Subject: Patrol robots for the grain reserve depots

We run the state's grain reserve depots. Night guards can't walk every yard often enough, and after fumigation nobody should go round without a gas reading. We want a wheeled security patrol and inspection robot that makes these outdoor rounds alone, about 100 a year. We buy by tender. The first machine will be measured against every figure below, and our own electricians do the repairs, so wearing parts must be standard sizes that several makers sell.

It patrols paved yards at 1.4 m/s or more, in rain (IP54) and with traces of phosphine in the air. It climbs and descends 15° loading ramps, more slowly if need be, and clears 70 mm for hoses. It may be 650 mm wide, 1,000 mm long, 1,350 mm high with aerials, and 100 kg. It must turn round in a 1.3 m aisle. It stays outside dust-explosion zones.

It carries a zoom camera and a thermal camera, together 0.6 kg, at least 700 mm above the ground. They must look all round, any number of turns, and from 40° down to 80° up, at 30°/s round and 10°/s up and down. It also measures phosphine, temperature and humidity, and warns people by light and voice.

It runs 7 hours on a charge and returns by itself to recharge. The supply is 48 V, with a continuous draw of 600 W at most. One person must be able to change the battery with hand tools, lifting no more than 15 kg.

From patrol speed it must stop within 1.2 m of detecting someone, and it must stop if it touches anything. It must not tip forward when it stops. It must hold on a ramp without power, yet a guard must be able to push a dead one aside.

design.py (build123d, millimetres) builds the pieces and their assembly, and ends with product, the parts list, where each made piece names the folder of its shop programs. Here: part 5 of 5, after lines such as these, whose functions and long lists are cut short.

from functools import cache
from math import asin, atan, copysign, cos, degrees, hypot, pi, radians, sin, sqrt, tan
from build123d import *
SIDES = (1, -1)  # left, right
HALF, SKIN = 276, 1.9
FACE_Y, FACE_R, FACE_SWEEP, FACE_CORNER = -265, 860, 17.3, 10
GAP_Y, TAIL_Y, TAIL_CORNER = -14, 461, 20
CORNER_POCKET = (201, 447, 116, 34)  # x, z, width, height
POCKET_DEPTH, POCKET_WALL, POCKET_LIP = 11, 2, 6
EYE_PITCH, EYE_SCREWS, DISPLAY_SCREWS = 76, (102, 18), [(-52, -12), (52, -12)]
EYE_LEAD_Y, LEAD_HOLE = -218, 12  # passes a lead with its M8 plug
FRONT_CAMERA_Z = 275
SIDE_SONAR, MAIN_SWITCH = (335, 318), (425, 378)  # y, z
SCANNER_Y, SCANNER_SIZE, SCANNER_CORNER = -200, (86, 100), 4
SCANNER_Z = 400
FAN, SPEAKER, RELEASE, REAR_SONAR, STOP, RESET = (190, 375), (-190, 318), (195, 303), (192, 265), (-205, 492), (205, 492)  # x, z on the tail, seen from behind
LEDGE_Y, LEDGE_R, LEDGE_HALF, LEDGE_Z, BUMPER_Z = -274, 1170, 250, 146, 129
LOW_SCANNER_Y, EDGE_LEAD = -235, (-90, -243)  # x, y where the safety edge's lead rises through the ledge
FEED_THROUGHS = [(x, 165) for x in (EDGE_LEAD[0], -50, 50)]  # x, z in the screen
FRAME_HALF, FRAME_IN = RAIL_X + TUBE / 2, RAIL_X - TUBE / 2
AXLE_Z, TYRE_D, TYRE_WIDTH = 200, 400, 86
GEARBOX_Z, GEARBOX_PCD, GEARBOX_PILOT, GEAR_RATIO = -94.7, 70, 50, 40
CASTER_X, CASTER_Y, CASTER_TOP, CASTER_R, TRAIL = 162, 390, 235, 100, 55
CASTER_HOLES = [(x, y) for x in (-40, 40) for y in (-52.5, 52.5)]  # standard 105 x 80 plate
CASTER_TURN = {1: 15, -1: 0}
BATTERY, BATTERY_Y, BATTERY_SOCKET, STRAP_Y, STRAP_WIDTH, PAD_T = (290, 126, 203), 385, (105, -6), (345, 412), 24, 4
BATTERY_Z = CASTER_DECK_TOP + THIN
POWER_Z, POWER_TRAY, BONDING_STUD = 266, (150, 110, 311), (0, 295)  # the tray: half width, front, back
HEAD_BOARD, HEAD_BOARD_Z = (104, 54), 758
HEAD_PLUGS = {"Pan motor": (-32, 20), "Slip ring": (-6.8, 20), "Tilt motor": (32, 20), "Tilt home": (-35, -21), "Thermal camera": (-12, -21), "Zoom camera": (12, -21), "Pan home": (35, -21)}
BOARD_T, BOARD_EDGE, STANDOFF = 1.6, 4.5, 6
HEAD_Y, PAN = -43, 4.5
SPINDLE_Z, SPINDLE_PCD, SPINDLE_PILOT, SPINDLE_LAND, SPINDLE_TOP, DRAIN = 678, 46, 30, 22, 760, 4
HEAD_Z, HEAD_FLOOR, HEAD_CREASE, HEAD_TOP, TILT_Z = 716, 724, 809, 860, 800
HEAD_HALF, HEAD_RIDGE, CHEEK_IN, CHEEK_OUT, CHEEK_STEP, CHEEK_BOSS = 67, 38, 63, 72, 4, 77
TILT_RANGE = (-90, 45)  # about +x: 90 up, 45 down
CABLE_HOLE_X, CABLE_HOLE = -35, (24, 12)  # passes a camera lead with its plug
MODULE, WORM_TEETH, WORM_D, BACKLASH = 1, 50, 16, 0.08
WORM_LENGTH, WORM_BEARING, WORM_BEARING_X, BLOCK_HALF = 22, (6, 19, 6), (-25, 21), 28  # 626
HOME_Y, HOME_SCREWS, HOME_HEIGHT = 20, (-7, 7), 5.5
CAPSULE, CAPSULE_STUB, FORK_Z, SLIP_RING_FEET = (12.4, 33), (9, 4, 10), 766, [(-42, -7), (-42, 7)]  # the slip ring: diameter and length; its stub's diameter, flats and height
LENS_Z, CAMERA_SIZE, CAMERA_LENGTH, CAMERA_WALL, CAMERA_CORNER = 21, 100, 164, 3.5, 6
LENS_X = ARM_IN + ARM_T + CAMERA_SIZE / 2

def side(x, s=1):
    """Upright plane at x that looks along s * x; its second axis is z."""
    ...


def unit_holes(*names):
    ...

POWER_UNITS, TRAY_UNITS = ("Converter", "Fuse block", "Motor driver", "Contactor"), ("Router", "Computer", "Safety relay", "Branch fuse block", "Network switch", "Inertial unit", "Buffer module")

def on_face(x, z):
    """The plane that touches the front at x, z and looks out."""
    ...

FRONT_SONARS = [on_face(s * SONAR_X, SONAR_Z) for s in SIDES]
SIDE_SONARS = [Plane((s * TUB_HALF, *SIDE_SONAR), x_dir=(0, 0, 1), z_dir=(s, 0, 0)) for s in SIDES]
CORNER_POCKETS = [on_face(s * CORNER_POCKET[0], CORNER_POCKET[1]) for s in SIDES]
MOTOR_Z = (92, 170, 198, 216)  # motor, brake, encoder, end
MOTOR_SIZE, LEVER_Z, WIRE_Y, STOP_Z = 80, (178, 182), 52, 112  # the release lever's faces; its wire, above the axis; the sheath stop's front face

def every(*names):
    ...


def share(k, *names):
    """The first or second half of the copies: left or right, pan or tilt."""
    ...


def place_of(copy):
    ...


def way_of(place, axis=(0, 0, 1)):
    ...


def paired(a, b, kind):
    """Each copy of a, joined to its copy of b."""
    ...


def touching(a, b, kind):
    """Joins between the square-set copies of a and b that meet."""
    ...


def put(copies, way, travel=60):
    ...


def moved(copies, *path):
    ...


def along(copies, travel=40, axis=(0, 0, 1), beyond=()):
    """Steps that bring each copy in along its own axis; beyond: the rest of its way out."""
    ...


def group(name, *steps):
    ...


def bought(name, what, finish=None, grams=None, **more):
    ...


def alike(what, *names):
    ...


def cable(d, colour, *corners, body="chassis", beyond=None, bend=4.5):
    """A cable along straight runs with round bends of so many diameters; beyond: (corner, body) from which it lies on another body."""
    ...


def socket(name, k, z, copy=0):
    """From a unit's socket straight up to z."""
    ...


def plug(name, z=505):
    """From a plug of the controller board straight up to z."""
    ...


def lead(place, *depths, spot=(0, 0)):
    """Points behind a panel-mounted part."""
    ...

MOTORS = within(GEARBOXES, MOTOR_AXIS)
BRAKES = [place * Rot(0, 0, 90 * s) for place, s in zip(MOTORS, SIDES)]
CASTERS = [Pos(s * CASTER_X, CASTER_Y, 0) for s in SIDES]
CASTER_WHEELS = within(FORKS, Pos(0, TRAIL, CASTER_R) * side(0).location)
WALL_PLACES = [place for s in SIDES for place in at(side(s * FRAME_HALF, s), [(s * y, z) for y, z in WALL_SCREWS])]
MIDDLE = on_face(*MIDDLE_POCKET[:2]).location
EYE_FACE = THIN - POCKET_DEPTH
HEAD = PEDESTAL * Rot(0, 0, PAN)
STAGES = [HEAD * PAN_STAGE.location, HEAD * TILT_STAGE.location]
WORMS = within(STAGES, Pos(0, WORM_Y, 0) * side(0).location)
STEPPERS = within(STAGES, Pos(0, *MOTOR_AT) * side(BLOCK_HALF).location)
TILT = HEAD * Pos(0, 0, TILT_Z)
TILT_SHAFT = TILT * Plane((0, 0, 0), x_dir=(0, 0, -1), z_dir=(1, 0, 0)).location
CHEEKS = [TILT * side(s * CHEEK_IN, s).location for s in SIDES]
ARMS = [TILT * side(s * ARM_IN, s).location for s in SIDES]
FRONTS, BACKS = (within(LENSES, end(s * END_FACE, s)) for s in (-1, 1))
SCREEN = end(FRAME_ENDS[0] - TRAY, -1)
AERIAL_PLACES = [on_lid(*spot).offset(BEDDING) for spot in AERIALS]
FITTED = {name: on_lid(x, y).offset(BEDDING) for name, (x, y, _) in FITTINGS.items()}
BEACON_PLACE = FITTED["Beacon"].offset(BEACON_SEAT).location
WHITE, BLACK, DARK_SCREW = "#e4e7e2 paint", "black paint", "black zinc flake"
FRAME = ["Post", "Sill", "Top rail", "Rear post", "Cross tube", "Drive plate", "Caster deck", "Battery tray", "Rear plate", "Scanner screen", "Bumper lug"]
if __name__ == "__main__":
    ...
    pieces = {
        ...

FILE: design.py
        **alike("ISO7380 M6x20", "Head bolt"), **alike("ISO7380 M6x16", "Floor screw"), **alike("ISO7380 M5x20", "Wall screw"), **alike("ISO7380 M5x16", "Rib screw"),
        **alike("ISO7380 M5x12", "Shelf screw", "Strap screw", "Riser tube screw"), **alike("ISO7380 M4x12", "Block screw"), **alike("ISO7089 M4", "Block washer"),
        **alike("ISO7380 M5x8", "Tray screw"), **alike("ISO7380 M4x16", "Contact block screw", "Outlet screw", "Speaker screw", "Lid screw"), **alike("ISO7380 M4x10", "Cap screw"),
        **alike("ISO7380 M4x40", "Fan screw"), **alike("ISO7380 M4x8", "Tray unit screw", "Sheath stop screw"), **bought("Beacon screw", "ISO7380 M4x6", DARK_SCREW), **alike("ISO7380 M3x16", "Clip screw"),
        **alike("ISO7380 M3x12", "Plate screw"), **alike("ISO7380 M3x10", "Shield screw", "Display screw", "Receiver screw", "Sled screw"), **alike("ISO7380 M3x8", "Bracket screw", "Hood screw"),
        **alike("ISO7380 M3x6", "Home switch screw", "Window screw"),
        **alike("ISO10642 M5x20", "Arm screw"), **alike("ISO10642 M5x16", "Bridge screw", "Bell screw"), **alike("ISO10642 M4x35", "Contact screw"), **alike("ISO10642 M4x16", "Cheek screw"),
        **alike("ISO4026 M5x12", "Coupling set screw", "Arm set screw"), **alike("ISO4026 M3x5", "Worm set screw", "Motor set screw"), **alike("ISO4026 M3x4", "Slip ring set screw", "Knob set screw"),
        **alike("ISO7040 M8", "Foot nut"), **alike("ISO10511 M3", "Display nut", "Clip nut", "Pocket nut", "Plate nut"), **alike("ISO4035 M6", "Adjuster nut"),
        **alike("ISO10511 M4", "Scanner nut", "Contact nut", "Fan nut", "Outlet nut", "Speaker nut", "Bonding nut"),
        **alike("ISO4035 M12x1.5", "Fitting nut"), **alike("ISO4035 M8x1", "Receiver nut", "Whip nut"),
        **alike("CLINCH M6", "Mast nut"), **alike("CLINCH M4", "Skirt nut", "Floor nut"), **alike("CLINCH M3", "Tray nut"), **alike("STUD M4x10", "Scanner stud", "Bonding stud"),
        **alike("STANDOFF M3x16", "Sled post"), **alike("ISO2338 6x20", "Stop pin"), **alike("ISO2338 5x12", "Mast pin"), **alike("ISO2338 4x12", "Cheek pin"),
        **alike("MAGNET 4x2", "Home magnet"), **alike("ORING 47x1.5", "Window seal"),
    }

    LEFT, RIGHT, PAN_SET, TILT_SET = 0, 1, 0, 1
    HAND = ("left", "right")
    WHEEL_PARTS = ("Axle bearing inner ring", "Axle inner spacer", "Wheel shaft", "Wear sleeve", "Axle locknut", "Drive key", "Coupling hub", "Coupling spider", "Coupling set screw", "Gearbox output",
                   "Rim disc", "Rim barrel", "Rim screw", "Tyre", "Tyre valve", "Wheel bolt", "Hub cap")
    WORM_PARTS, STEPPER_PARTS = ("Worm", "Worm bearing inner ring", "Worm pulley", "Worm set screw"), ("Stepper rotor", "Motor pulley", "Motor set screw")
    (MAIN_PILLARS, HEAD_PILLARS), (MAIN_BOARD_SCREWS, HEAD_BOARD_SCREWS) = ((every(name)[:-4], every(name)[-4:]) for name in ("Board pillar", "Board screw"))
    bodies = {
        "chassis": [],
        **{f"{HAND[k]} wheel": share(k, *WHEEL_PARTS) for k in (LEFT, RIGHT)},
        **{f"{HAND[k]} rotor": share(k, "Drive rotor", "Gearbox input") for k in (LEFT, RIGHT)},
        **{f"{HAND[k]} caster fork": share(k, "Caster fork") for k in (LEFT, RIGHT)},
        **{f"{HAND[k]} caster wheel": share(k, "Caster hub", "Caster tyre") for k in (LEFT, RIGHT)},
        "head": every("Pan hub", "Pan seal", "Head bearing outer ring", "Pan outer spacer", "Head floor", "Pan hub screw", "Home switch", "Home switch screw", "Worm block", "Block key", "Block washer", "Block screw",
                      "Worm bearing outer ring", "Worm shim", "Motor plate", "Motor plate screw", "Stepper case", "Stepper washer", "Stepper screw", "Belt", "Slip ring bracket", "Bracket screw", "Slip ring rotor",
                      "Left cheek", "Right cheek", "Cheek pin", "Cheek screw", "Tilt seal", "Hood seal", "Head board", "Head hood", "Hood screw") + HEAD_PILLARS + HEAD_BOARD_SCREWS,
        "cameras": share(TILT_SET, "Head bearing inner ring", "Wheel spacer", "Wheel key", "Clutch hub", "Tolerance ring", "Worm wheel", "Home magnet")
        + every("Tilt shaft", "Cable bush", "Arm key", "Arm", "Arm set screw", "Stop pin", "Arm screw", "Bridge", "Bridge screw", "Camera housing", "Housing bush", "End gasket", "Window plate", "Back plate", "End screw",
                "Window seal", "Glass window", "Germanium window", "Window ring", "Window screw", "Camera sled", "Sled post", "Sled screw", "Zoom camera", "Thermal camera", "Module screw",
                "Shield spacer", "Left shield", "Right shield", "Shield screw"),
        **{f"{name} worm": share(k, *WORM_PARTS) for k, name in enumerate(("pan", "tilt"))},
        **{f"{name} rotor": share(k, *STEPPER_PARTS) for k, name in enumerate(("pan", "tilt"))},
    }

    seams = [("Front panel", "Scanner deck"), ("Front panel", "Skirt"), ("Front panel", "Nose roof"), ("Scanner deck", "Bulkhead"), ("Bulkhead", "Soffit"), ("Skirt", "Shelf"), ("Bumper ledge", "Bumper face"),
             *[(wall, other) for wall in ("Left wall", "Right wall") for other in ("Front panel", "Shelf", "Tail panel", "Nose roof", "Scanner deck")], ("Tail panel", "Skirt"),
             ("Bulkhead", "Skirt"), ("Soffit", "Skirt"), ("Scanner kerb", "Scanner deck"), ("Rear plate", "Caster deck"), ("Riser tube", "Foot flange"), ("Column", "Top flange")]
    joins = [
        *touching(FRAME, FRAME, "weld"),  # MIG
        *[[f"{a}-1", f"{b}-1", "weld"] for a, b in seams], ["Column-1", "Foot flange-2", "weld"],  # TIG; the long seams are stitched, and closed with seam sealer
        *paired("Well step", "Shelf", "weld"), *paired("Well step", "Scanner deck", "weld"), *[[rib, stringer, "weld"] for rib in every("Lid rib") for stringer in every("Lid stringer")],
        *touching(["Small rivet nut", "Large rivet nut"], ["Post", "Sill", "Top rail", "Cross tube", "Bumper lug"], "crimp"),
        *[join for a, b in (("Skirt nut", "Skirt"), ("Floor nut", "Floor"), ("Tray nut", "Electronics tray"), ("Scanner stud", "Scanner deck"), ("Sled post", "Camera sled"),
                            ("Axle seal", "Axle housing"), ("Axle bearing inner ring", "Wheel shaft"), ("Hub cap", "Rim disc"), ("Tyre valve", "Rim barrel"), ("Tyre", "Rim barrel"),
                            ("Pan seal", "Pan hub"), ("Worm bearing inner ring", "Worm"), ("Tolerance ring", "Clutch hub"), ("Tolerance ring", "Worm wheel"), ("Sonar sleeve", "Sonar"),
                            ("Bonding stud", "Power tray"), ("Wear sleeve", "Wheel shaft"), ("Cheek pin", "Head floor")) for join in paired(a, b, "press")],
        *[[nut, plate, "press"] for nut, plate in zip(every("Mast nut"), ["Head stand-1"] * 4 + ["Top flange-1"] * 4)],
        *[[pin, plate, "press"] for pin, plate in zip(every("Mast pin"), ["Riser floor-1"] * 2 + ["Foot flange-1"] * 2 + ["Top flange-1"] * 2 + ["Riser floor-1"])],
        ["Tilt seal-1", "Left cheek-1", "press"], ["Tilt seal-2", "Right cheek-1", "press"], ["Head bearing outer ring-3", "Left cheek-1", "press"],
        ["Head bearing outer ring-4", "Right cheek-1", "press"], ["Stop pin-1", "Arm-2", "press"],
        *paired("Worm bearing outer ring", "Worm block", "press"), ["Cable bush-1", "Tilt shaft-1", "press"], *paired("Housing bush", "Camera housing", "press"),
        *[[grommet, panel, "snap"] for grommet, panel in zip(every("Grommet", "Ledge grommet"), ["Left wall-1", "Right wall-1", "Bumper ledge-1"])],
        *[[sleeve, panel, "snap"] for sleeve, panel in zip(every("Sonar sleeve"), ["Front panel-1"] * 4 + ["Left wall-1"] * 2 + ["Right wall-1"] * 2 + ["Tail panel-1"] * 4)],
        *[join for a, b in (("Corner pocket", "Front panel"), ("Middle pocket", "Front panel"), ("Lid tape", "Skirt"), ("Seam seal", "Rear lid"), ("Home magnet", "Clutch hub"),
                            ("Battery pad", "Battery"), ("Scanner collar", "Laser scanner"), ("Wall seal", "Sill"), ("Deck seal", "Caster deck"), ("Nose tape", "Scanner screen"),
                            ("Floor seal", "Floor"), ("Nose seal", "Soffit"), ("Lid pad", "Lid stringer")) for join in paired(a, b, "glue")],
        ["Hood seal-1", "Left cheek-1", "glue"], ["Hood seal-2", "Right cheek-1", "glue"],
    ]

    def hinge(name, on, moves, place, **more):
        return {"name": name, "type": "hinge", "on": on, "moves": moves, "at": list(place.position), "axis": way_of(place), **more}

    joints = [
        *[hinge(f"{HAND[k]} wheel", "chassis", f"{HAND[k]} wheel", Pos(s * FRAME_HALF, 0, AXLE_Z) * side(0).location) for k, s in enumerate(SIDES)],
        *[hinge(f"{HAND[k]} rotor", "chassis", f"{HAND[k]} rotor", MOTORS[k]) for k in (LEFT, RIGHT)],
        *[hinge(f"{HAND[k]} swivel", "chassis", f"{HAND[k]} caster fork", CASTERS[k] * Pos(0, 0, CASTER_TOP - 11)) for k in (LEFT, RIGHT)],
        *[hinge(f"{HAND[k]} caster", f"{HAND[k]} caster fork", f"{HAND[k]} caster wheel", CASTER_WHEELS[k]) for k in (LEFT, RIGHT)],
        hinge("pan", "chassis", "head", HEAD * Pos(0, 0, HEAD_Z)), hinge("tilt", "head", "cameras", TILT_SHAFT, range=list(TILT_RANGE)),
        *[hinge(f"{name} worm", "head", f"{name} worm", WORMS[k]) for k, name in enumerate(("pan", "tilt"))],
        *[hinge(f"{name} rotor", "head", f"{name} rotor", STEPPERS[k]) for k, name in enumerate(("pan", "tilt"))],
    ]
    couples = [
        *[{"follows": f"{HAND[k]} rotor", "drive": f"{HAND[k]} wheel", "ratio": s * GEAR_RATIO, "between": share(k, "Gearbox input", "Gearbox output"), "unit": True} for k, s in enumerate(SIDES)],
        *[{"follows": f"{name} worm", "drive": name, "ratio": WORM_TEETH, "between": share(k, "Worm", "Worm wheel")} for k, name in enumerate(("pan", "tilt"))],
        *[{"follows": f"{name} rotor", "drive": f"{name} worm", "between": share(k, "Motor pulley", "Worm pulley"), "belt": f"Belt-{k + 1}"} for k, name in enumerate(("pan", "tilt"))],
    ]
    drives = [
        *[{"joint": f"{HAND[k]} wheel", "by": share(k, "Drive stator", "Drive rotor"), "rated": 27, "peak": 60, "speed": 450, "brake": True} for k in (LEFT, RIGHT)],  # 0.8 N m x 40 x 0.85; a 15 degree slope asks 25
        *[{"joint": name, "by": share(k, "Stepper case", "Stepper rotor"), "rated": 4, "peak": 8, "speed": speed} for k, (name, speed) in enumerate((("pan", 35), ("tilt", 12)))],  # peak: 0.25 N m x 2 x 50 x 0.33
    ]

    UP, DOWN, FRONT, REAR = (0, 0, 1), (0, 0, -1), (0, -1, 0), (0, 1, 0)
    BACKWARD, OUT_BELOW = (0, 0, -1), [(0, 70, 0), (0, 0, -450)]
    scaled = lambda way, k: [round(k * v, 3) for v in way]

    def drive_steps(k):
        out, back = (SIDES[k], 0, 0), (-SIDES[k], 0, 0)
        one = lambda *names: share(k, *names)
        outer, inner, hubs, keys, grubs, nuts = (one(n) for n in ("Axle bearing outer ring", "Axle bearing inner ring", "Coupling hub", "Drive key", "Coupling set screw", "Adjuster nut"))
        return [
            group(f"{HAND[k]} axle", put(one("Axle housing"), UP), put(one("Axle seal"), back, 90), put([outer[1], inner[1]], back, 90), put(one("Axle outer spacer", "Axle inner spacer"), back, 90),
                  put([outer[0], inner[0]], back), put(one("Bearing cap"), back), *along(one("Cap screw")),
                  group(f"{HAND[k]} shaft", put(one("Wheel shaft"), UP), put(one("Wear sleeve"), back, 110)), put(f"@{HAND[k]} shaft", out, 130), put(one("Axle locknut"), back),
                  put(keys[0], UP), put(hubs[0], back), put(grubs[0], UP), put(one("Coupling spider"), back)),
            group(f"{HAND[k]} gearmotor", put(one("Gearbox case", "Gearbox output", "Gearbox input", "Drive stator", "Drive rotor", "Drive brake", "Drive encoder"), UP),
                  put(keys[1], UP), put(one("Coupling bell"), out, 90), *along(one("Gearbox screw"), 100), put(hubs[1], out, 100), put(grubs[1], UP, 60),
                  put(one("Sheath stop"), UP), *along(one("Sheath stop screw")), *along(nuts[:1], 20), *along(one("Cable adjuster"), 30), *along(nuts[1:], 20)),
            moved(f"@{HAND[k]} gearmotor", scaled(back, 6), (0, -30, 0), (12 * back[0], 0, 140), (8 * back[0], -60, 0), (0, -380, 0)), *along(one("Bell screw")),
            put(f"@{HAND[k]} axle", out, 120), *along(one("Axle bolt"), 34)]

    def wheel_steps(k):
        out, back = (SIDES[k], 0, 0), (-SIDES[k], 0, 0)
        one = lambda *names: share(k, *names)
        return [group(f"{HAND[k]} rim", put(one("Rim barrel"), UP), *along(one("Tyre valve"), 30), put(one("Tyre"), out, 100), put(one("Rim disc"), out), *along(one("Rim screw"), 60)),
                put(f"@{HAND[k]} rim", out, 120), *along(one("Wheel bolt"), 50), put(one("Hub cap"), out)]

    def worm_steps(k):
        u = way_of(WORMS[k])
        one = lambda *names: share(k, *names)
        outer, inner = one("Worm bearing outer ring"), one("Worm bearing inner ring")
        return group(f"worm drive {k + 1}", put(one("Worm block"), u), put([outer[0], inner[0]], u, 70), put(one("Worm"), u, 70), put([outer[1], inner[1]], u), put(one("Worm shim"), u), put(one("Motor plate"), u),
                     *along(one("Motor plate screw")), put(one("Stepper case", "Stepper rotor"), scaled(u, -1)), *along(one("Stepper washer"), 10), *along(one("Stepper screw")),
                     put(one("Worm pulley", "Motor pulley"), u), *along(one("Worm set screw", "Motor set screw"), 15),
                     {"put": one("Belt"), "in_place": "wound"},  # the endless belt goes over the flanges while the motor is slid in
                     *along(one("Block key"), 20, BACKWARD))

    def mesh_steps(k):
        """The block is slid up to the wheel until the play is just felt, and clamped there; wear is taken up the same way."""
        away, up = way_of(STAGES[k], (0, -1, 0)), way_of(STAGES[k])
        return [moved(f"@worm drive {k + 1}", scaled(away, 3.4), scaled(up, 2.5), scaled(away, 60)), *along(share(k, "Block washer"), 10), *along(share(k, "Block screw"), 20)]

    def camera_steps(k):
        one = lambda *names: share(k, *names)
        ahead, behind, out = way_of(FRONTS[k]), way_of(BACKS[k]), way_of(ARMS[k])
        gaskets, screws = one("End gasket"), one("End screw")
        return [
            group(f"window {k + 1}", put(one("Window plate"), ahead), put(one("Window seal"), behind), put(("Glass window-1", "Germanium window-1")[k], behind), put(one("Window ring"), behind),
                  *along(one("Window screw"))),
            group(f"sled {k + 1}", put(one("Camera sled"), UP), put(one("Sled post"), UP), put(("Zoom camera-1", "Thermal camera-1")[k], UP, 80), *along(one("Module screw"))),
            group(f"camera {k + 1}", put(one("Camera housing"), UP), put(one("Housing bush"), scaled(out, -1)), put(gaskets[0], ahead), put(f"@window {k + 1}", ahead), *along(screws[:4]),
                  put(f"@sled {k + 1}", behind, 180), *along(one("Sled screw")),
                  put(one("Arm"), scaled(out, -1)), *along(one("Arm screw")), *([put("Stop pin-1", scaled(out, -1))] if k else []), *along(one("Shield spacer")),
                  put(("Left shield-1", "Right shield-1")[k], [a + b for a, b in zip(out, UP)]), *along(one("Shield screw")))]

    def closing_steps(k):
        """After the camera's lead is threaded through the shaft and plugged in."""
        behind = way_of(BACKS[k])
        return [put(share(k, "End gasket")[1], behind), put(share(k, "Back plate"), behind), *along(share(k, "End screw")[4:])]

    leftward, rightward = way_of(CHEEKS[0]), way_of(CHEEKS[1])
    rings = lambda n: [f"Head bearing outer ring-{n}", f"Head bearing inner ring-{n}"]
    wall_washers, shelf_washers = every("Shell washer")[:len(WALL_PLACES)], every("Shell washer")[len(WALL_PLACES):]
    lid_fixings = lambda some: [step for name in ("Lid shim", "Lid washer", "Lid screw") for step in along(every(name)[some])]
    power_screws, pins = len(unit_holes(*POWER_UNITS)), every("Mast pin")
    order = [
        put("Sill-1", UP), put(every("Post")[:2], UP), put(["Cross tube-1", "Cross tube-2"], DOWN), put(every("Post")[2:], UP), put("Sill-2", DOWN), put("Cross tube-5", UP, 200),
        put(every("Drive plate"), UP, 320), put("Scanner screen-1", FRONT), put(every("Bumper lug"), FRONT), put("Rear plate-1", REAR), put("Caster deck-1", REAR), put("Battery tray-1", UP),
        put(every("Rear post"), UP), put(every("Top rail"), UP), put(["Cross tube-3", "Cross tube-4"], UP), *along(every("Small rivet nut", "Large rivet nut"), 30), *along(every("Feed-through", "Feed-through nut"), 20),
        *drive_steps(LEFT), *drive_steps(RIGHT), put(every("Cable nipple"), UP),
        *[put(share(k, "Caster plate", "Caster fork", "Caster hub", "Caster tyre"), REAR, 250) for k in (LEFT, RIGHT)],
        *[moved(bolt, (0, 0, -22), (copysign(60, x), 0, 0), (0, 0, -200)) for bolt, (x, _) in zip(every("Caster bolt"), 2 * CASTER_HOLES)],
        group("power", put("Power tray-1", UP), put("Bonding stud-1", DOWN), put("Bonding nut-1", UP), put(every(*POWER_UNITS), UP), *along(every("Tray unit screw")[:power_screws])),
        put("@power", UP, 250), *along(every("Power tray screw")),
        group("stand", put("Head stand-1", UP), *along(share(0, "Mast nut"))), put("@stand", UP), *along(every("Stand screw"), 25),
        *[put(f"Wall seal-{k + 1}", (s, 0, 0), 100) for k, s in enumerate(SIDES)], put("Deck seal-1", REAR, 260), put("Nose tape-1", UP),
        group("shell", put("Shelf-1", UP), put("Skirt-1", REAR, 500), put(["Left wall-1", "Right wall-1"], DOWN), put("Tail panel-1", REAR), put(every("Well step"), UP), put("Nose roof-1", FRONT),
              put("Front panel-1", FRONT, 280), put("Scanner deck-1", UP), put("Scanner kerb-1", UP), put("Bulkhead-1", UP, 80), put("Soffit-1", UP), *along(every("Skirt nut"), 20), moved(every("Scanner stud"), (0, 0, 20), (0, -150, 0)),
              *[{**moved(cup, (0, 60, 0), (0, 0, -400)), "turn": {"at": [0, FACE_Y + FACE_R, 0], "axis": list(UP), "angle": -6 * s}} for cup, s in zip(every("Corner pocket"), SIDES)],
              moved("Middle pocket-1", (0, 60, 0), (0, 0, -300)), *along(every("Receiver plate")), *along(every("Grommet"), 20),
              *along(every("Infrared receiver", "Display", "Front camera", "Sonar sleeve", "Stop button", "Reset button", "Brake release"), 50), *along(every("Display screw", "Receiver screw")),
              *along(every("Main switch"), 60, BACKWARD), *along(every("Receiver nut", "Display nut", "Pocket nut"), 12, beyond=OUT_BELOW),
              *along(every("Front camera nut"), 50, beyond=OUT_BELOW), *along(every("Main switch nut", "Release nut"), 50), *along(every("Stop button nut"), 50, beyond=[(0, 0, 80)]),
              *along(every("Switch knob", "Knob set screw")), *along(every("Sonar")[:2], 20, BACKWARD, OUT_BELOW), *along(every("Sonar")[2:], 20, BACKWARD),
              moved(every("Fan", "Loudspeaker"), (0, -80, 0), (0, 0, -250)), put("Fan filter-1", REAR),
              *along(every("Fan screw", "Speaker screw"), 50), *along(every("Fan nut", "Speaker nut"), 12),
              group("scanner", put("Scanner bracket-1", UP), put("Laser scanner-1", UP), put("Scanner collar-1", UP), *along(every("Scanner screw"))),
              moved("@scanner", (0, 0, -105), (0, 85, 0), (0, 0, -350)), *along(every("Scanner nut"), 400)),
        put("@shell", UP, 500), *along(every("Wall sleeve"), 15), *along(wall_washers, 10), put(shelf_washers, UP), *along(every("Wall screw"), 25), *along(every("Shelf screw")),
        group("bumper", put("Bumper ledge-1", UP), put("Bumper face-1", DOWN), put("Safety edge-1", FRONT), *along(every("Safety edge screw"), 25), put("Ledge grommet-1", UP),
              put("Low scanner-1", UP), *along(every("Low scanner screw"))),
        put("@bumper", DOWN, 120), *along(every("Bumper bolt")),
        put("Battery-1", UP, 350), put(every("Battery pad"), UP, 200), put(every("Battery strap"), UP, 120), *along(every("Strap screw")), put(every("Isolator"), UP),
        group("electronics", put("Electronics tray-1", UP), *along(every("Tray nut")), put(every(*TRAY_UNITS), UP), *along(every("Tray unit screw")[power_screws:]), put(MAIN_PILLARS, UP),
              put("Controller board-1", UP), *along(MAIN_BOARD_SCREWS)), put("@electronics", UP, 150), *along(every("Tray screw")),
        group("grid", put(every("Lid rib"), UP), put(every("Lid stringer"), UP), put(every("Lid pad"), UP)), put("@grid", UP, 150), *along(every("Rib screw"), 150),
        *wheel_steps(LEFT), *wheel_steps(RIGHT), put("Nose seal-1", UP), put("Lid tape-1", UP),
        group("front lid", put("Front lid-1", UP), *along(every("Whip aerial", "Climate sensor", "Microphone", "Gas sensor")), *along(every("Gas plate"), 30, BACKWARD), *along(share(1, "Plate screw")),
              *along(every("Whip nut", "Gas sensor nut") + share(1, "Plate nut") + ["Fitting nut-4", "Fitting nut-5"], 25)), put("@front lid", UP, 80),
        *lid_fixings(slice(2)), put(every("Lid sleeve"), UP), put("Riser gasket-1", UP),
        group("spigot", put("Riser floor-1", UP), put(pins[:2], DOWN), put(pins[6], UP)), put("@spigot", UP), *along(every("Riser screw"), 60),
        worm_steps(PAN_SET), worm_steps(TILT_SET), *camera_steps(LEFT), *camera_steps(RIGHT),
        *[group(f"wheel {k + 1}", put(share(k, "Clutch hub"), UP), *along(share(k, "Home magnet"), 20, BACKWARD), *along(share(k, "Tolerance ring")), *along(share(k, "Worm wheel"))) for k in (PAN_SET, TILT_SET)],
        group("tilt side", put("Left cheek-1", UP), put("Hood seal-1", rightward), put("Tilt seal-1", rightward), put(rings(3), rightward), put("Home switch-2", rightward), *along(share(TILT_SET, "Home switch screw")),
              group("tilt shaft", put("Tilt shaft-1", UP), put(["Wheel key-2", "Cable bush-1"], DOWN), put("@wheel 2", leftward), put("Wheel spacer-2", leftward)), put("@tilt shaft", rightward),
              *mesh_steps(TILT_SET)),
        group("board side", put("Right cheek-1", UP), put("Hood seal-2", leftward), put("Tilt seal-2", leftward), put(rings(4), leftward), put(HEAD_PILLARS, leftward), put("Head board-1", leftward), *along(HEAD_BOARD_SCREWS)),
        group("head", put("Pan hub-1", UP), put("Pan seal-1", UP), put(rings(1), UP), put(every("Pan outer spacer", "Pan inner spacer"), UP), put(rings(2), UP), put("Head floor-1", UP),
              *along(every("Cheek pin")), *along(every("Pan hub screw")), put("Spindle-1", DOWN, 100), put("Home switch-1", UP), *along(share(PAN_SET, "Home switch screw")), put("Wheel spacer-1", UP), put("Wheel key-1", (1, 0, 0), 20),
              put("@wheel 1", UP), put("Pan locknut-1", UP), put(every("Slip ring case", "Slip ring rotor"), UP), *along(every("Slip ring set screw")), put("Slip ring bracket-1", UP), *along(every("Bracket screw")),
              *mesh_steps(PAN_SET), put("@tilt side", leftward, 170), put("@board side", rightward), *along(every("Cheek screw")), *along(every("Arm key"), 20),
              put("@camera 1", leftward), put("@camera 2", rightward), *along(every("Arm set screw"), 25), *closing_steps(LEFT), *closing_steps(RIGHT),
              put("Head hood-1", UP, 160), *along(every("Hood screw")), put("Bridge-1", UP), *along(every("Bridge screw"))),
        group("column", put("Foot flange-2", UP), put("Column-1", UP), put("Top flange-1", UP), *[moved(nut, (0, 0, -12), (60 * way, 0, 0)) for nut, way in zip(share(1, "Mast nut"), (1, -1, -1, 1))], put(pins[4:6], UP),
              *[moved(bolt, (0, 0, 26), (60 * way, 0, 0)) for bolt, way in zip(every("Foot bolt"), (1, 1, -1, -1))]),
        group("mast", put("Riser tube-1", UP), put("Foot flange-1", UP), put(pins[2:4], UP), put("Foot gasket-1", UP),
              put("@column", UP), *along(every("Foot nut")), put("Top gasket-1", UP), put("Pan base-1", UP), *along(every("Head bolt")), put("@head", UP), *along(every("Spindle screw"), 120)),

        put("@mast", UP), *[moved(screw, scaled(way, 15), (0, 0, 2), scaled(way, 30)) for screw in every("Riser tube screw") for way in [way_of(place_of(screw))]],  # a head passes over the climate sensor
        group("floor", put("Floor-1", UP), *along(every("Floor nut")), put("Floor seal-1", UP), put(every("Seal shim"), UP), put("Contact block-1", DOWN), *along(every("Contact block screw")),
              put(every("Contact strip"), DOWN), *along(every("Contact screw")), *[put(every(name), UP) for name in ("Contact sleeve", "Contact washer", "Contact lug", "Conical washer", "Contact nut")],
              put("Fan filter-2", DOWN), *along(every("Outlet screw")), *along(every("Outlet nut"))), put("@floor", DOWN), *along(every("Floor screw")),
        group("rear lid", put("Rear lid-1", UP), put("Seam seal-1", UP), *along(every("Beacon gasket")), *[put(share(k, "Aerial mount", "Aerial tube"), UP) for k in (LEFT, RIGHT)],
              *along(every("Seam clip", "Stub aerial", "Satellite puck", "Beacon", "Lid vent")), *along(every("Ground plane"), 30, BACKWARD), *along(every("Clip screw", "Beacon screw") + share(0, "Plate screw")),
              *along(every("Clip nut", "Aerial nut") + share(0, "Plate nut") + [f"Fitting nut-{n}" for n in (1, 2, 3, 6)], 25)),
        moved("@rear lid", (0, 0, 30), (0, 60, 0), (0, 0, 80)), *lid_fixings(slice(2, None)),  # last, when the head's leads are plugged in
    ]

    # Supply rails and their loads. Power cables have two cores, plus and return; each lead ends in a keyed plug of its own.
    #   48 V, 40 A: battery -> main fuse -> main switch and back -> fuse block. The dock's contacts reach the battery through the block's charge diode, 10 A, and are dead off the dock.
    #   48 V, 30 A: fuse block -> contactor -> two motor drivers, 20 A peak each, 4 mm2. Each driver feeds its motor's phases, and from its 24 V logic supply its brake and its encoder.
    #   24 V, 4 A: converter 1 -> branch fuses: 3 A for the controller board -> fan, beacon and head (1.2 A); 3 A for the safety relay -> both scanners and the contactor's coil;
    #     2 A for each of the two buffer modules -> one driver's logic and its brake coil (47 W with the relay's loads).
    #   12 V, 8 A: converter 2 -> branch fuses: 5 A for the computer, 1 A each for router, network switch and front camera. The computer feeds the loudspeaker and reads the microphone.
    #   5 V, 1 A: the controller board's own regulator -> a resettable fuse at each sensor's plug, 0.2 A, and 0.5 A at the display's. The six sonars are on one RS-485 bus, display, gas and climate sensor on another;
    #     each docking receiver has an input of its own, and only the inertial unit, on a short lead, is on I2C at 3.3 V.
    #   Slip ring, 14 of 18 ways: 24 V, the steppers' switched 24 V, two returns, RS-485, and two Ethernet pairs for each camera; the other four double the supplies.
    #     Its three GH plugs, 9 x 4, pass the spindle's bore one by one beside the 3 mm leads, and meet GH-to-M8 patch leads under the stand.
    #   Head board: an A4988 for each stepper and inputs for their encoders and the two home switches; it passes Ethernet and 12 V to both cameras through the hollow tilt shaft.
    #   CAN joins controller, drivers and battery. Each RS-485 plug on both boards has an SM712 TVS array. Plugs of one series and pin count on a board have one pin-out.
    # Stop circuit: the safety relay is wired to the stop and speed inputs of both drivers, so no stop depends on a processor.
    #   Stop button or brake release: the steppers lose their supply at once and the drivers brake at 1.5 m/s2; after 1.3 s, at a standstill, the contactor opens and the spring brakes close,
    #     until the reset button is pressed.
    #   Lost supply: the contact of either buffer module, or the relay's own loss of power, starts the same stop. Each module keeps its brake open and its driver braking into its resistor
    #     for those 1.3 s: at most 23 J of its 150. Each driver closes its own brake at the end of its safe stop, so a dead relay can't close them at speed.
    #   Scanners: the controller asks for one of three field sets over the field select lead. The relay switches both scanners to a shorter set only while both drivers report its limited speed.
    #     Patrol, 1.57 m/s: a stop field 1.3 m long (the stop takes 0.82 m, and 0.24 m to react) and a warning field of 2.5 m, which brings it down to slow.
    #     Slow, 0.3 m/s, also on ramps: a stop field 300 ahead of the safety edge. The stop takes 46 to react and 82 down 15 degrees; a 15 degree ramp meets the low scanner's plane 410 ahead of the edge.
    #     Creep, 0.1 m/s, to dock and to reverse on the rear sonars: the fields are drawn back to the edge. Docking ends when the charger's voltage appears, anywhere within 35 of the strips' middle.
    #   Safety edge: it is the only guard at creep, where 5 to switch, 15 to react and 9 to brake down 15 degrees take 29 of the 35 that it can give.
    #   Edge and stop fields bar only forward travel, so the robot can back off.
    # Tipping: the centre of mass lies 123 behind the axle and 340 high, so the casters lift at 320 N of braking, or standing nose down on 20 degrees. Only the drivers stop it, with 28 N m a wheel (280 N).
    #   The spring brakes only hold it: 2 x 1 N m x 40 gives 400 N, 1.7 times the 230 N of a 15 degree slope. One that closes alone at speed, by a broken lead, gives 235 N, and the other wheel then coasts.
    #   On slopes over 10 degrees, which the inertial unit reads, it is held to slow, and never backs down.
    # The harness is tied to the frame and has service loops at the lids, the bumper and the floor; ties and loops are left out
    FRONT_RISER, REAR_RISER, OVER_UNITS, OVER_POWER = 12, 312, 550, 350  # y of the two ways up to the electronics tray; z of the runs over each tray
    into = lambda points: points[::-1]
    front_riser = lambda x, z, top=505: [(x, FRONT_RISER, z), (x, FRONT_RISER, top), (x, FRONT_RISER + 40, top)]
    rear_riser = lambda x, z: [(x, REAR_RISER, z), (x, REAR_RISER, OVER_UNITS)]
    from_tail = lambda x, y, z, riser: [(x, y, z), (x, REAR_RISER, z), *rear_riser(copysign(riser, x), z + 20)]
    top_socket = lambda name, k: socket(name, k, OVER_UNITS)
    under = lambda place, length, z: [*lead(place, length, length + 14)[:1], (*lead(place, length + 20)[0][:2], z)]
    in_head = lambda *points: [(HEAD * Pos(p)).position for p in points]
    head_plug = lambda name, x: [(u, HEAD_PLUGS[name][0], HEAD_BOARD_Z + HEAD_PLUGS[name][1]) for u in (STANDOFF + BOARD_T - CHEEK_IN, x)]
    spindle_way = lambda x, y, z: [(100, HEAD_Y + y, z), (x, HEAD_Y + y, z), (x, HEAD_Y + y, SPINDLE_TOP - CAPSULE[1])]
    battery_socket = lambda s, rise, z: [(s * BATTERY_SOCKET[0], BATTERY_Y + BATTERY_SOCKET[1], top) for top in (BATTERY_Z + BATTERY[2] + rise, z)]
    scanner_lead = lambda x: [(x, SCANNER_Y + 41, SCANNER_Z - 10), (x, SCANNER_Y + 41, 345)]
    outside = lambda k: lead(SCREEN, -12, spot=FEED_THROUGHS[k])[0]
    inside = lambda k: [*lead(SCREEN, 14, 50, spot=FEED_THROUGHS[k]), (FEED_THROUGHS[k][0], SCREEN.origin.Y + 50, 300)]
    release_end = (-RELEASE[0], TAIL_Y - 45, RELEASE[1])

    def drive_cables(k, s):
        driver = lambda n, z: socket("Motor driver", n if s > 0 else 6 - n, z, k)
        motor = lambda out, along_it: tuple((MOTORS[k] * Pos(0, -out, along_it)).position)
        down = lambda x, y, z: [(s * x, y, z), (s * x, y, AXLE_Z)]
        wire = lambda along_it: tuple((BRAKES[k] * Pos(0, WIRE_Y, along_it)).position)
        plug_y, brake_y, encoder_y = MOTOR_Z[0] + 32, MOTOR_Z[1] + 6, MOTOR_Z[2] + 9
        return [cable(6, "red", *socket("Contactor", 2 - k, 375), *into(driver(0, 375))),
                cable(7, "orange", *driver(1, 345), *down(166, plug_y, 345), motor(52, plug_y)),
                cable(3, "black", *driver(2, 335), *down(162, 150, 335), (s * 120, brake_y, AXLE_Z), motor(36, brake_y)),
                cable(4, "grey", *driver(3, 328), *down(160, 165, 328), (s * 135, encoder_y, AXLE_Z), motor(31, encoder_y)),
                cable(4, "violet", *driver(4, OVER_POWER), *rear_riser(s * 117, OVER_POWER), *into(plug(f"{HAND[k].title()} drive", OVER_UNITS))),
                cable(3, "red", *driver(5, OVER_POWER), *rear_riser(s * 122, OVER_POWER), *into(socket("Buffer module", 1, OVER_UNITS, k))),
                cable(3, "yellow", *driver(6, OVER_POWER), *rear_riser(s * 134, OVER_POWER), *into(top_socket("Safety relay", 4 + k))),
                cable(5, "black", (release_end[0], release_end[1], release_end[2] + 3 * s), (-RELEASE[0], 320, RELEASE[1] + 3 * s), (-150, 255, 400 + 6 * s), (wire(0)[0], 150, 400 + 6 * s),
                      (*wire(20)[:2], 400 + 6 * s), wire(20), wire(STOP_Z - 11), bend=12),  # a Bowden cable's sheath, seated in handle and adjuster
                cable(1.5, "stainless steel", wire(STOP_Z - 11), wire(LEVER_Z[1] + 6))]  # its wire, with the nipple behind the brake's lever

    def receiver_cable(k, s, outer):
        behind = lead(CORNER_POCKETS[k], 10 - EYE_FACE, 34, spot=((s if outer else -s) * EYE_PITCH / 2, 0))
        wall = [(s * x, EYE_LEAD_Y, CORNER_POCKET[1]) for x in (205, 130)] if outer else [(s * 125, EYE_LEAD_Y + 4, CORNER_POCKET[1] - 4)]
        return cable(2.5, "grey", *behind, *wall, (s * 115, -165, 405), *front_riser(s * (115 + 4 * outer), 405), *into(plug(f"{HAND[k].title()} {'outer' if outer else 'inner'} receiver")))

    cables = [
        cable(9, "red", *battery_socket(1, 16, 505), (BATTERY_SOCKET[0], REAR_RISER, 505), (BATTERY_SOCKET[0], REAR_RISER, 365), *into(socket("Fuse block", 5, 365))),
        cable(9, "red", *socket("Fuse block", 6, MAIN_SWITCH[1]), (128, 290, MAIN_SWITCH[1]), (214, 290, MAIN_SWITCH[1]), (214, MAIN_SWITCH[0] - 22, MAIN_SWITCH[1])),
        cable(7, "red", *socket("Fuse block", 2, 380), *into(socket("Contactor", 0, 380))),
        *[cable(4, colour, *[tuple((lug * Pos(0, y, z)).position) for y, z in ((17, 2.8), (35, 2.8), (35, OVER_POWER - 120 + 7 * k))], *into(socket("Fuse block", 4, OVER_POWER + 7 * k)))
          for k, (colour, lug) in enumerate(zip(("black", "red"), map(place_of, every("Contact lug"))))],  # the two wires of the charging plug
        cable(3, "green", *socket("Fuse block", 3, 358), (*BONDING_STUD, 358), (*BONDING_STUD, POWER_Z + 10)),  # its lug, under the nut, bonds the minus bar to the chassis
        *drive_cables(LEFT, 1), *drive_cables(RIGHT, -1),
        *[cable(5, "red", *socket("Fuse block", k, 345 - 8 * k), *into(socket("Converter", 0, 345 - 8 * k, k))) for k in (0, 1)],
        *[cable(5, colour, *socket("Converter", 1, 400, k), *rear_riser(80 + 8 * k, 400), *into(top_socket("Branch fuse block", 6 + k))) for k, colour in enumerate(("red", "yellow"))],
        cable(4, "red", *socket("Branch fuse block", 0, 530), *into(plug("24 V", 530))), cable(4, "red", *top_socket("Branch fuse block", 5), *into(top_socket("Safety relay", 7))),
        *[cable(4, "red", *top_socket("Branch fuse block", 8 + k), *into(socket("Buffer module", 0, OVER_UNITS, k))) for k in (LEFT, RIGHT)],
        *[cable(3, "yellow", *socket("Buffer module", 2, OVER_UNITS, k), *into(top_socket("Safety relay", 12 + k))) for k in (LEFT, RIGHT)],  # the supply-lost contacts
        cable(3, "yellow", *top_socket("Safety relay", 11), *into(plug("Field select", OVER_UNITS))),
        *[cable(4, "yellow", *top_socket("Branch fuse block", k), *into(top_socket(name, n))) for k, name, n in ((2, "Network switch", 6), (3, "Router", 6), (4, "Computer", 1))],
        cable(3, "yellow", *lead(on_face(0, FRONT_CAMERA_Z), 26, 60, spot=(-6, 0)), (90, -130, 290), *front_riser(90, 290, 530), *into(socket("Branch fuse block", 1, 530))),
        cable(4, "yellow", *top_socket("Safety relay", 0), *into(plug("Stop circuit", OVER_UNITS))),
        cable(3, "yellow", (EDGE_LEAD[0], LEDGE_Y + 3.5, BUMPER_Z), (*EDGE_LEAD, BUMPER_Z), (*EDGE_LEAD, FEED_THROUGHS[0][1]), outside(0)),
        cable(3, "yellow", *inside(0), *front_riser(-90, 300, OVER_UNITS), *into(top_socket("Safety relay", 1))),
        *[cable(4, colour, (copysign(25, x), LOW_SCANNER_Y, z), (x, LOW_SCANNER_Y, z), outside(k)) for k, colour in ((1, "yellow"), (2, "blue")) for x, z in [FEED_THROUGHS[k]]],
        cable(4, "yellow", *scanner_lead(-3), *front_riser(-95, 345, OVER_UNITS), *into(top_socket("Safety relay", 2))),
        cable(4, "yellow", *inside(1), *front_riser(-100, 300, OVER_UNITS), *into(top_socket("Safety relay", 3))),
        cable(3, "yellow", *socket("Contactor", 3, 370), *rear_riser(55, 370), *into(top_socket("Safety relay", 6))),
        *[cable(3, "yellow", (-x, TAIL_Y - length, z), (-x, 380, z), (copysign(140, -x), 330, OVER_UNITS), *into(top_socket("Safety relay", k))) for (x, z), length, k in ((STOP, 40, 8), (RESET, 30, 9))],
        cable(3, "yellow", *from_tail(*release_end, 126), *into(top_socket("Safety relay", 10))),
        *[cable(3, "grey", *lead(sonar, 20, 45), (s * 108, -130, 290), *front_riser(s * 108, 290), *into(plug(f"{hand.title()} front sonar"))) for sonar, s, hand in zip(FRONT_SONARS, SIDES, HAND)],
        *[cable(3, "grey", *lead(sonar, 20, 45), *rear_riser(s * 140, SIDE_SONAR[1] + 20), *into(plug(f"{hand.title()} side sonar", OVER_UNITS))) for sonar, s, hand in zip(SIDE_SONARS, SIDES, HAND)],
        *[cable(3, "grey", (s * REAR_SONAR[0], TAIL_Y - 20, REAR_SONAR[1]), (s * REAR_SONAR[0], 410, REAR_SONAR[1]), *from_tail(s * REAR_SONAR[0], 360, 310, 144), *into(plug(f"{hand.title()} rear sonar", OVER_UNITS)))
          for s, hand in zip(SIDES, HAND)],
        *[receiver_cable(k, s, outer) for k, s in enumerate(SIDES) for outer in (False, True)],
        cable(4, "grey", *lead(MIDDLE, POCKET_DEPTH, 50, spot=(0, 2)), (-104, -130, 357), *front_riser(-104, 357), *into(plug("Display"))),
        cable(4, "blue", *scanner_lead(3), *front_riser(131, 345, 530), *into(socket("Network switch", 1, 530))),
        cable(4, "blue", *inside(2), *front_riser(136, 300, 530), *into(socket("Network switch", 2, 530))),
        cable(4, "blue", *lead(on_face(0, FRONT_CAMERA_Z), 26, 60), (141, -130, 290), *front_riser(141, 290, 530), *into(socket("Network switch", 3, 530))),
        cable(4, "blue", *top_socket("Computer", 5), *into(top_socket("Network switch", 0))), cable(4, "blue", *top_socket("Computer", 0), *into(top_socket("Router", 5))),
        cable(3, "grey", *top_socket("Computer", 4), *into(plug("Computer", OVER_UNITS))), cable(3, "grey", *socket("Inertial unit", 0, 515), *into(plug("Inertial unit", 515))),
        cable(3, "violet", *battery_socket(-1, 8, OVER_UNITS), *into(plug("Battery", OVER_UNITS))),
        cable(3, "black", *from_tail(-SPEAKER[0], TAIL_Y - SKIN - 28, SPEAKER[1], 148), *into(top_socket("Computer", 3))),
        cable(3, "black", *from_tail(-FAN[0], TAIL_Y - SKIN - 24, FAN[1], 148), *into(plug("Fan", OVER_UNITS))),
        cable(3, "black", *under(BEACON_PLACE, 16, 535), (-4, 330, 538), *into(plug("Beacon", 538))),
        *[cable(3, "black", *under(place, 14, OVER_UNITS), *into(socket("Router", k, 545))) for k, place in enumerate([*AERIAL_PLACES, FITTED["Stub aerial"], FITTED["Satellite puck"]])],
        cable(3, "black", *under(FITTED["Whip aerial"], 12, 545), (110, 75, 545), (-170, 75, 545), *into(socket("Router", 4, 535))),
        *[cable(2, colour, *under(FITTED["Microphone"].location * Pos(x, 0), 16, 545 + x), (90, 50, 545 + x), *into(socket("Computer", 2, 546 + x))) for colour, x in (("white", 1.5), ("black", -1.5))],
        cable(3, "grey", *under(FITTED["Climate sensor"], 14, 545), (90, -125, 545), (90, 45, 520), *into(plug("Climate", 520))),
        cable(3, "grey", *under(FITTED["Gas sensor"], 22, 543), (-85, -125, 543), (-85, 45, 520), *into(plug("Gas", 520))),
        cable(3, "black", *plug("Head", 500), (100, 45, 500), *spindle_way(-2.6, 0, 500)),
        *[cable(3, "blue", *socket("Network switch", k, 536), (146, 45, 520), *spindle_way(1.3, y, 510)) for k, y in ((4, -2.2), (5, 2.2))],
        cable(4, "black", *in_head((0, 0, SPINDLE_TOP + CAPSULE_STUB[2]), (0, 0, 780), (-18, -8, 780), *into(head_plug("Slip ring", -44))), body="head"),
        cable(3, "black", *in_head(*head_plug("Pan motor", BLOCK_HALF - 51)), body="head"),
        cable(3, "black", *in_head(*head_plug("Tilt motor", -36), (-36, 36, 817), (-6.4, 36, 817)), body="head"),
        cable(2, "grey", *in_head((0, HOME_Y + 9.5, 728), (0, 44, 728), (-30, 44, 728), *into(head_plug("Pan home", -44))), body="head"),
        cable(2, "grey", *in_head((59, -HOME_Y - 9.5, TILT_Z), (59, -42, TILT_Z), (57, -42, 824), (-40, -44, 824), (-40, -44, 755), *into(head_plug("Tilt home", -40))), body="head"),
        *[cable(3.5, "black", *in_head(*head_plug(name, -45), (-40, s * 29, 746), (-38, s * 27, 769), (CABLE_HOLE_X + 4 * s, s * 1.8, 769), (CABLE_HOLE_X + 4 * s, s * 1.8, TILT_Z), (s * 111, s * 1.8, TILT_Z),
                                       (s * 111, 48, TILT_Z + LENS_Z), (s * LENS_X, 48, TILT_Z + LENS_Z), (s * LENS_X, back, TILT_Z + LENS_Z)), body="head", beyond=(5, "cameras"))
          for name, s, back in (("Zoom camera", 1, 28), ("Thermal camera", -1, 10))],  # each with a loop for the tilt's range, and a GH plug, 9 x 4, at both ends
    ]

    product = {
        "name": "Outdoor patrol robot with a twin-camera head", "yearly": 100,
        "pieces": pieces, "bodies": bodies, "joins": joins, "joints": joints, "couples": couples, "drives": drives, "order": order, "cables": cables,
        "rolls": {"along": [0, -1, 0], "wheels": [["left wheel", "Tyre-1"], ["right wheel", "Tyre-2"], ["left caster", "Caster tyre-1"], ["right caster", "Caster tyre-2"]]},
        "tools": [{"on": "Bridge-1", "at": list((TILT * Pos(0, -20, LENS_Z)).position), "payload_kg": 0.6}],
        "show": [{"move": {"roll": 500, "left swivel": -CASTER_TURN[1]}, "seconds": 1.6}, {"move": {"pan": 80, "tilt": 30}, "seconds": 1.3}, {"move": {"pan": -110, "tilt": -70}, "seconds": 2},
                 {"move": {"roll": 800, "pan": 0, "tilt": 0}, "seconds": 1.4}],
        # IP54: only the low scanner, itself sealed, stands in the wet room behind the low slot, which drains downward. The fan draws air in at the tail, over the power tray and the motors, and out through the floor.
        "spec": {"grams": 90000,
                 "size": [585, 866, 1207], "volts": 48, "watts": 600, "ip": 54, "run_hours": 7, "mates": [["Stepper case-1", "NEMA 17"], ["Wheel shaft-1", "PCD 90"]]},
    }
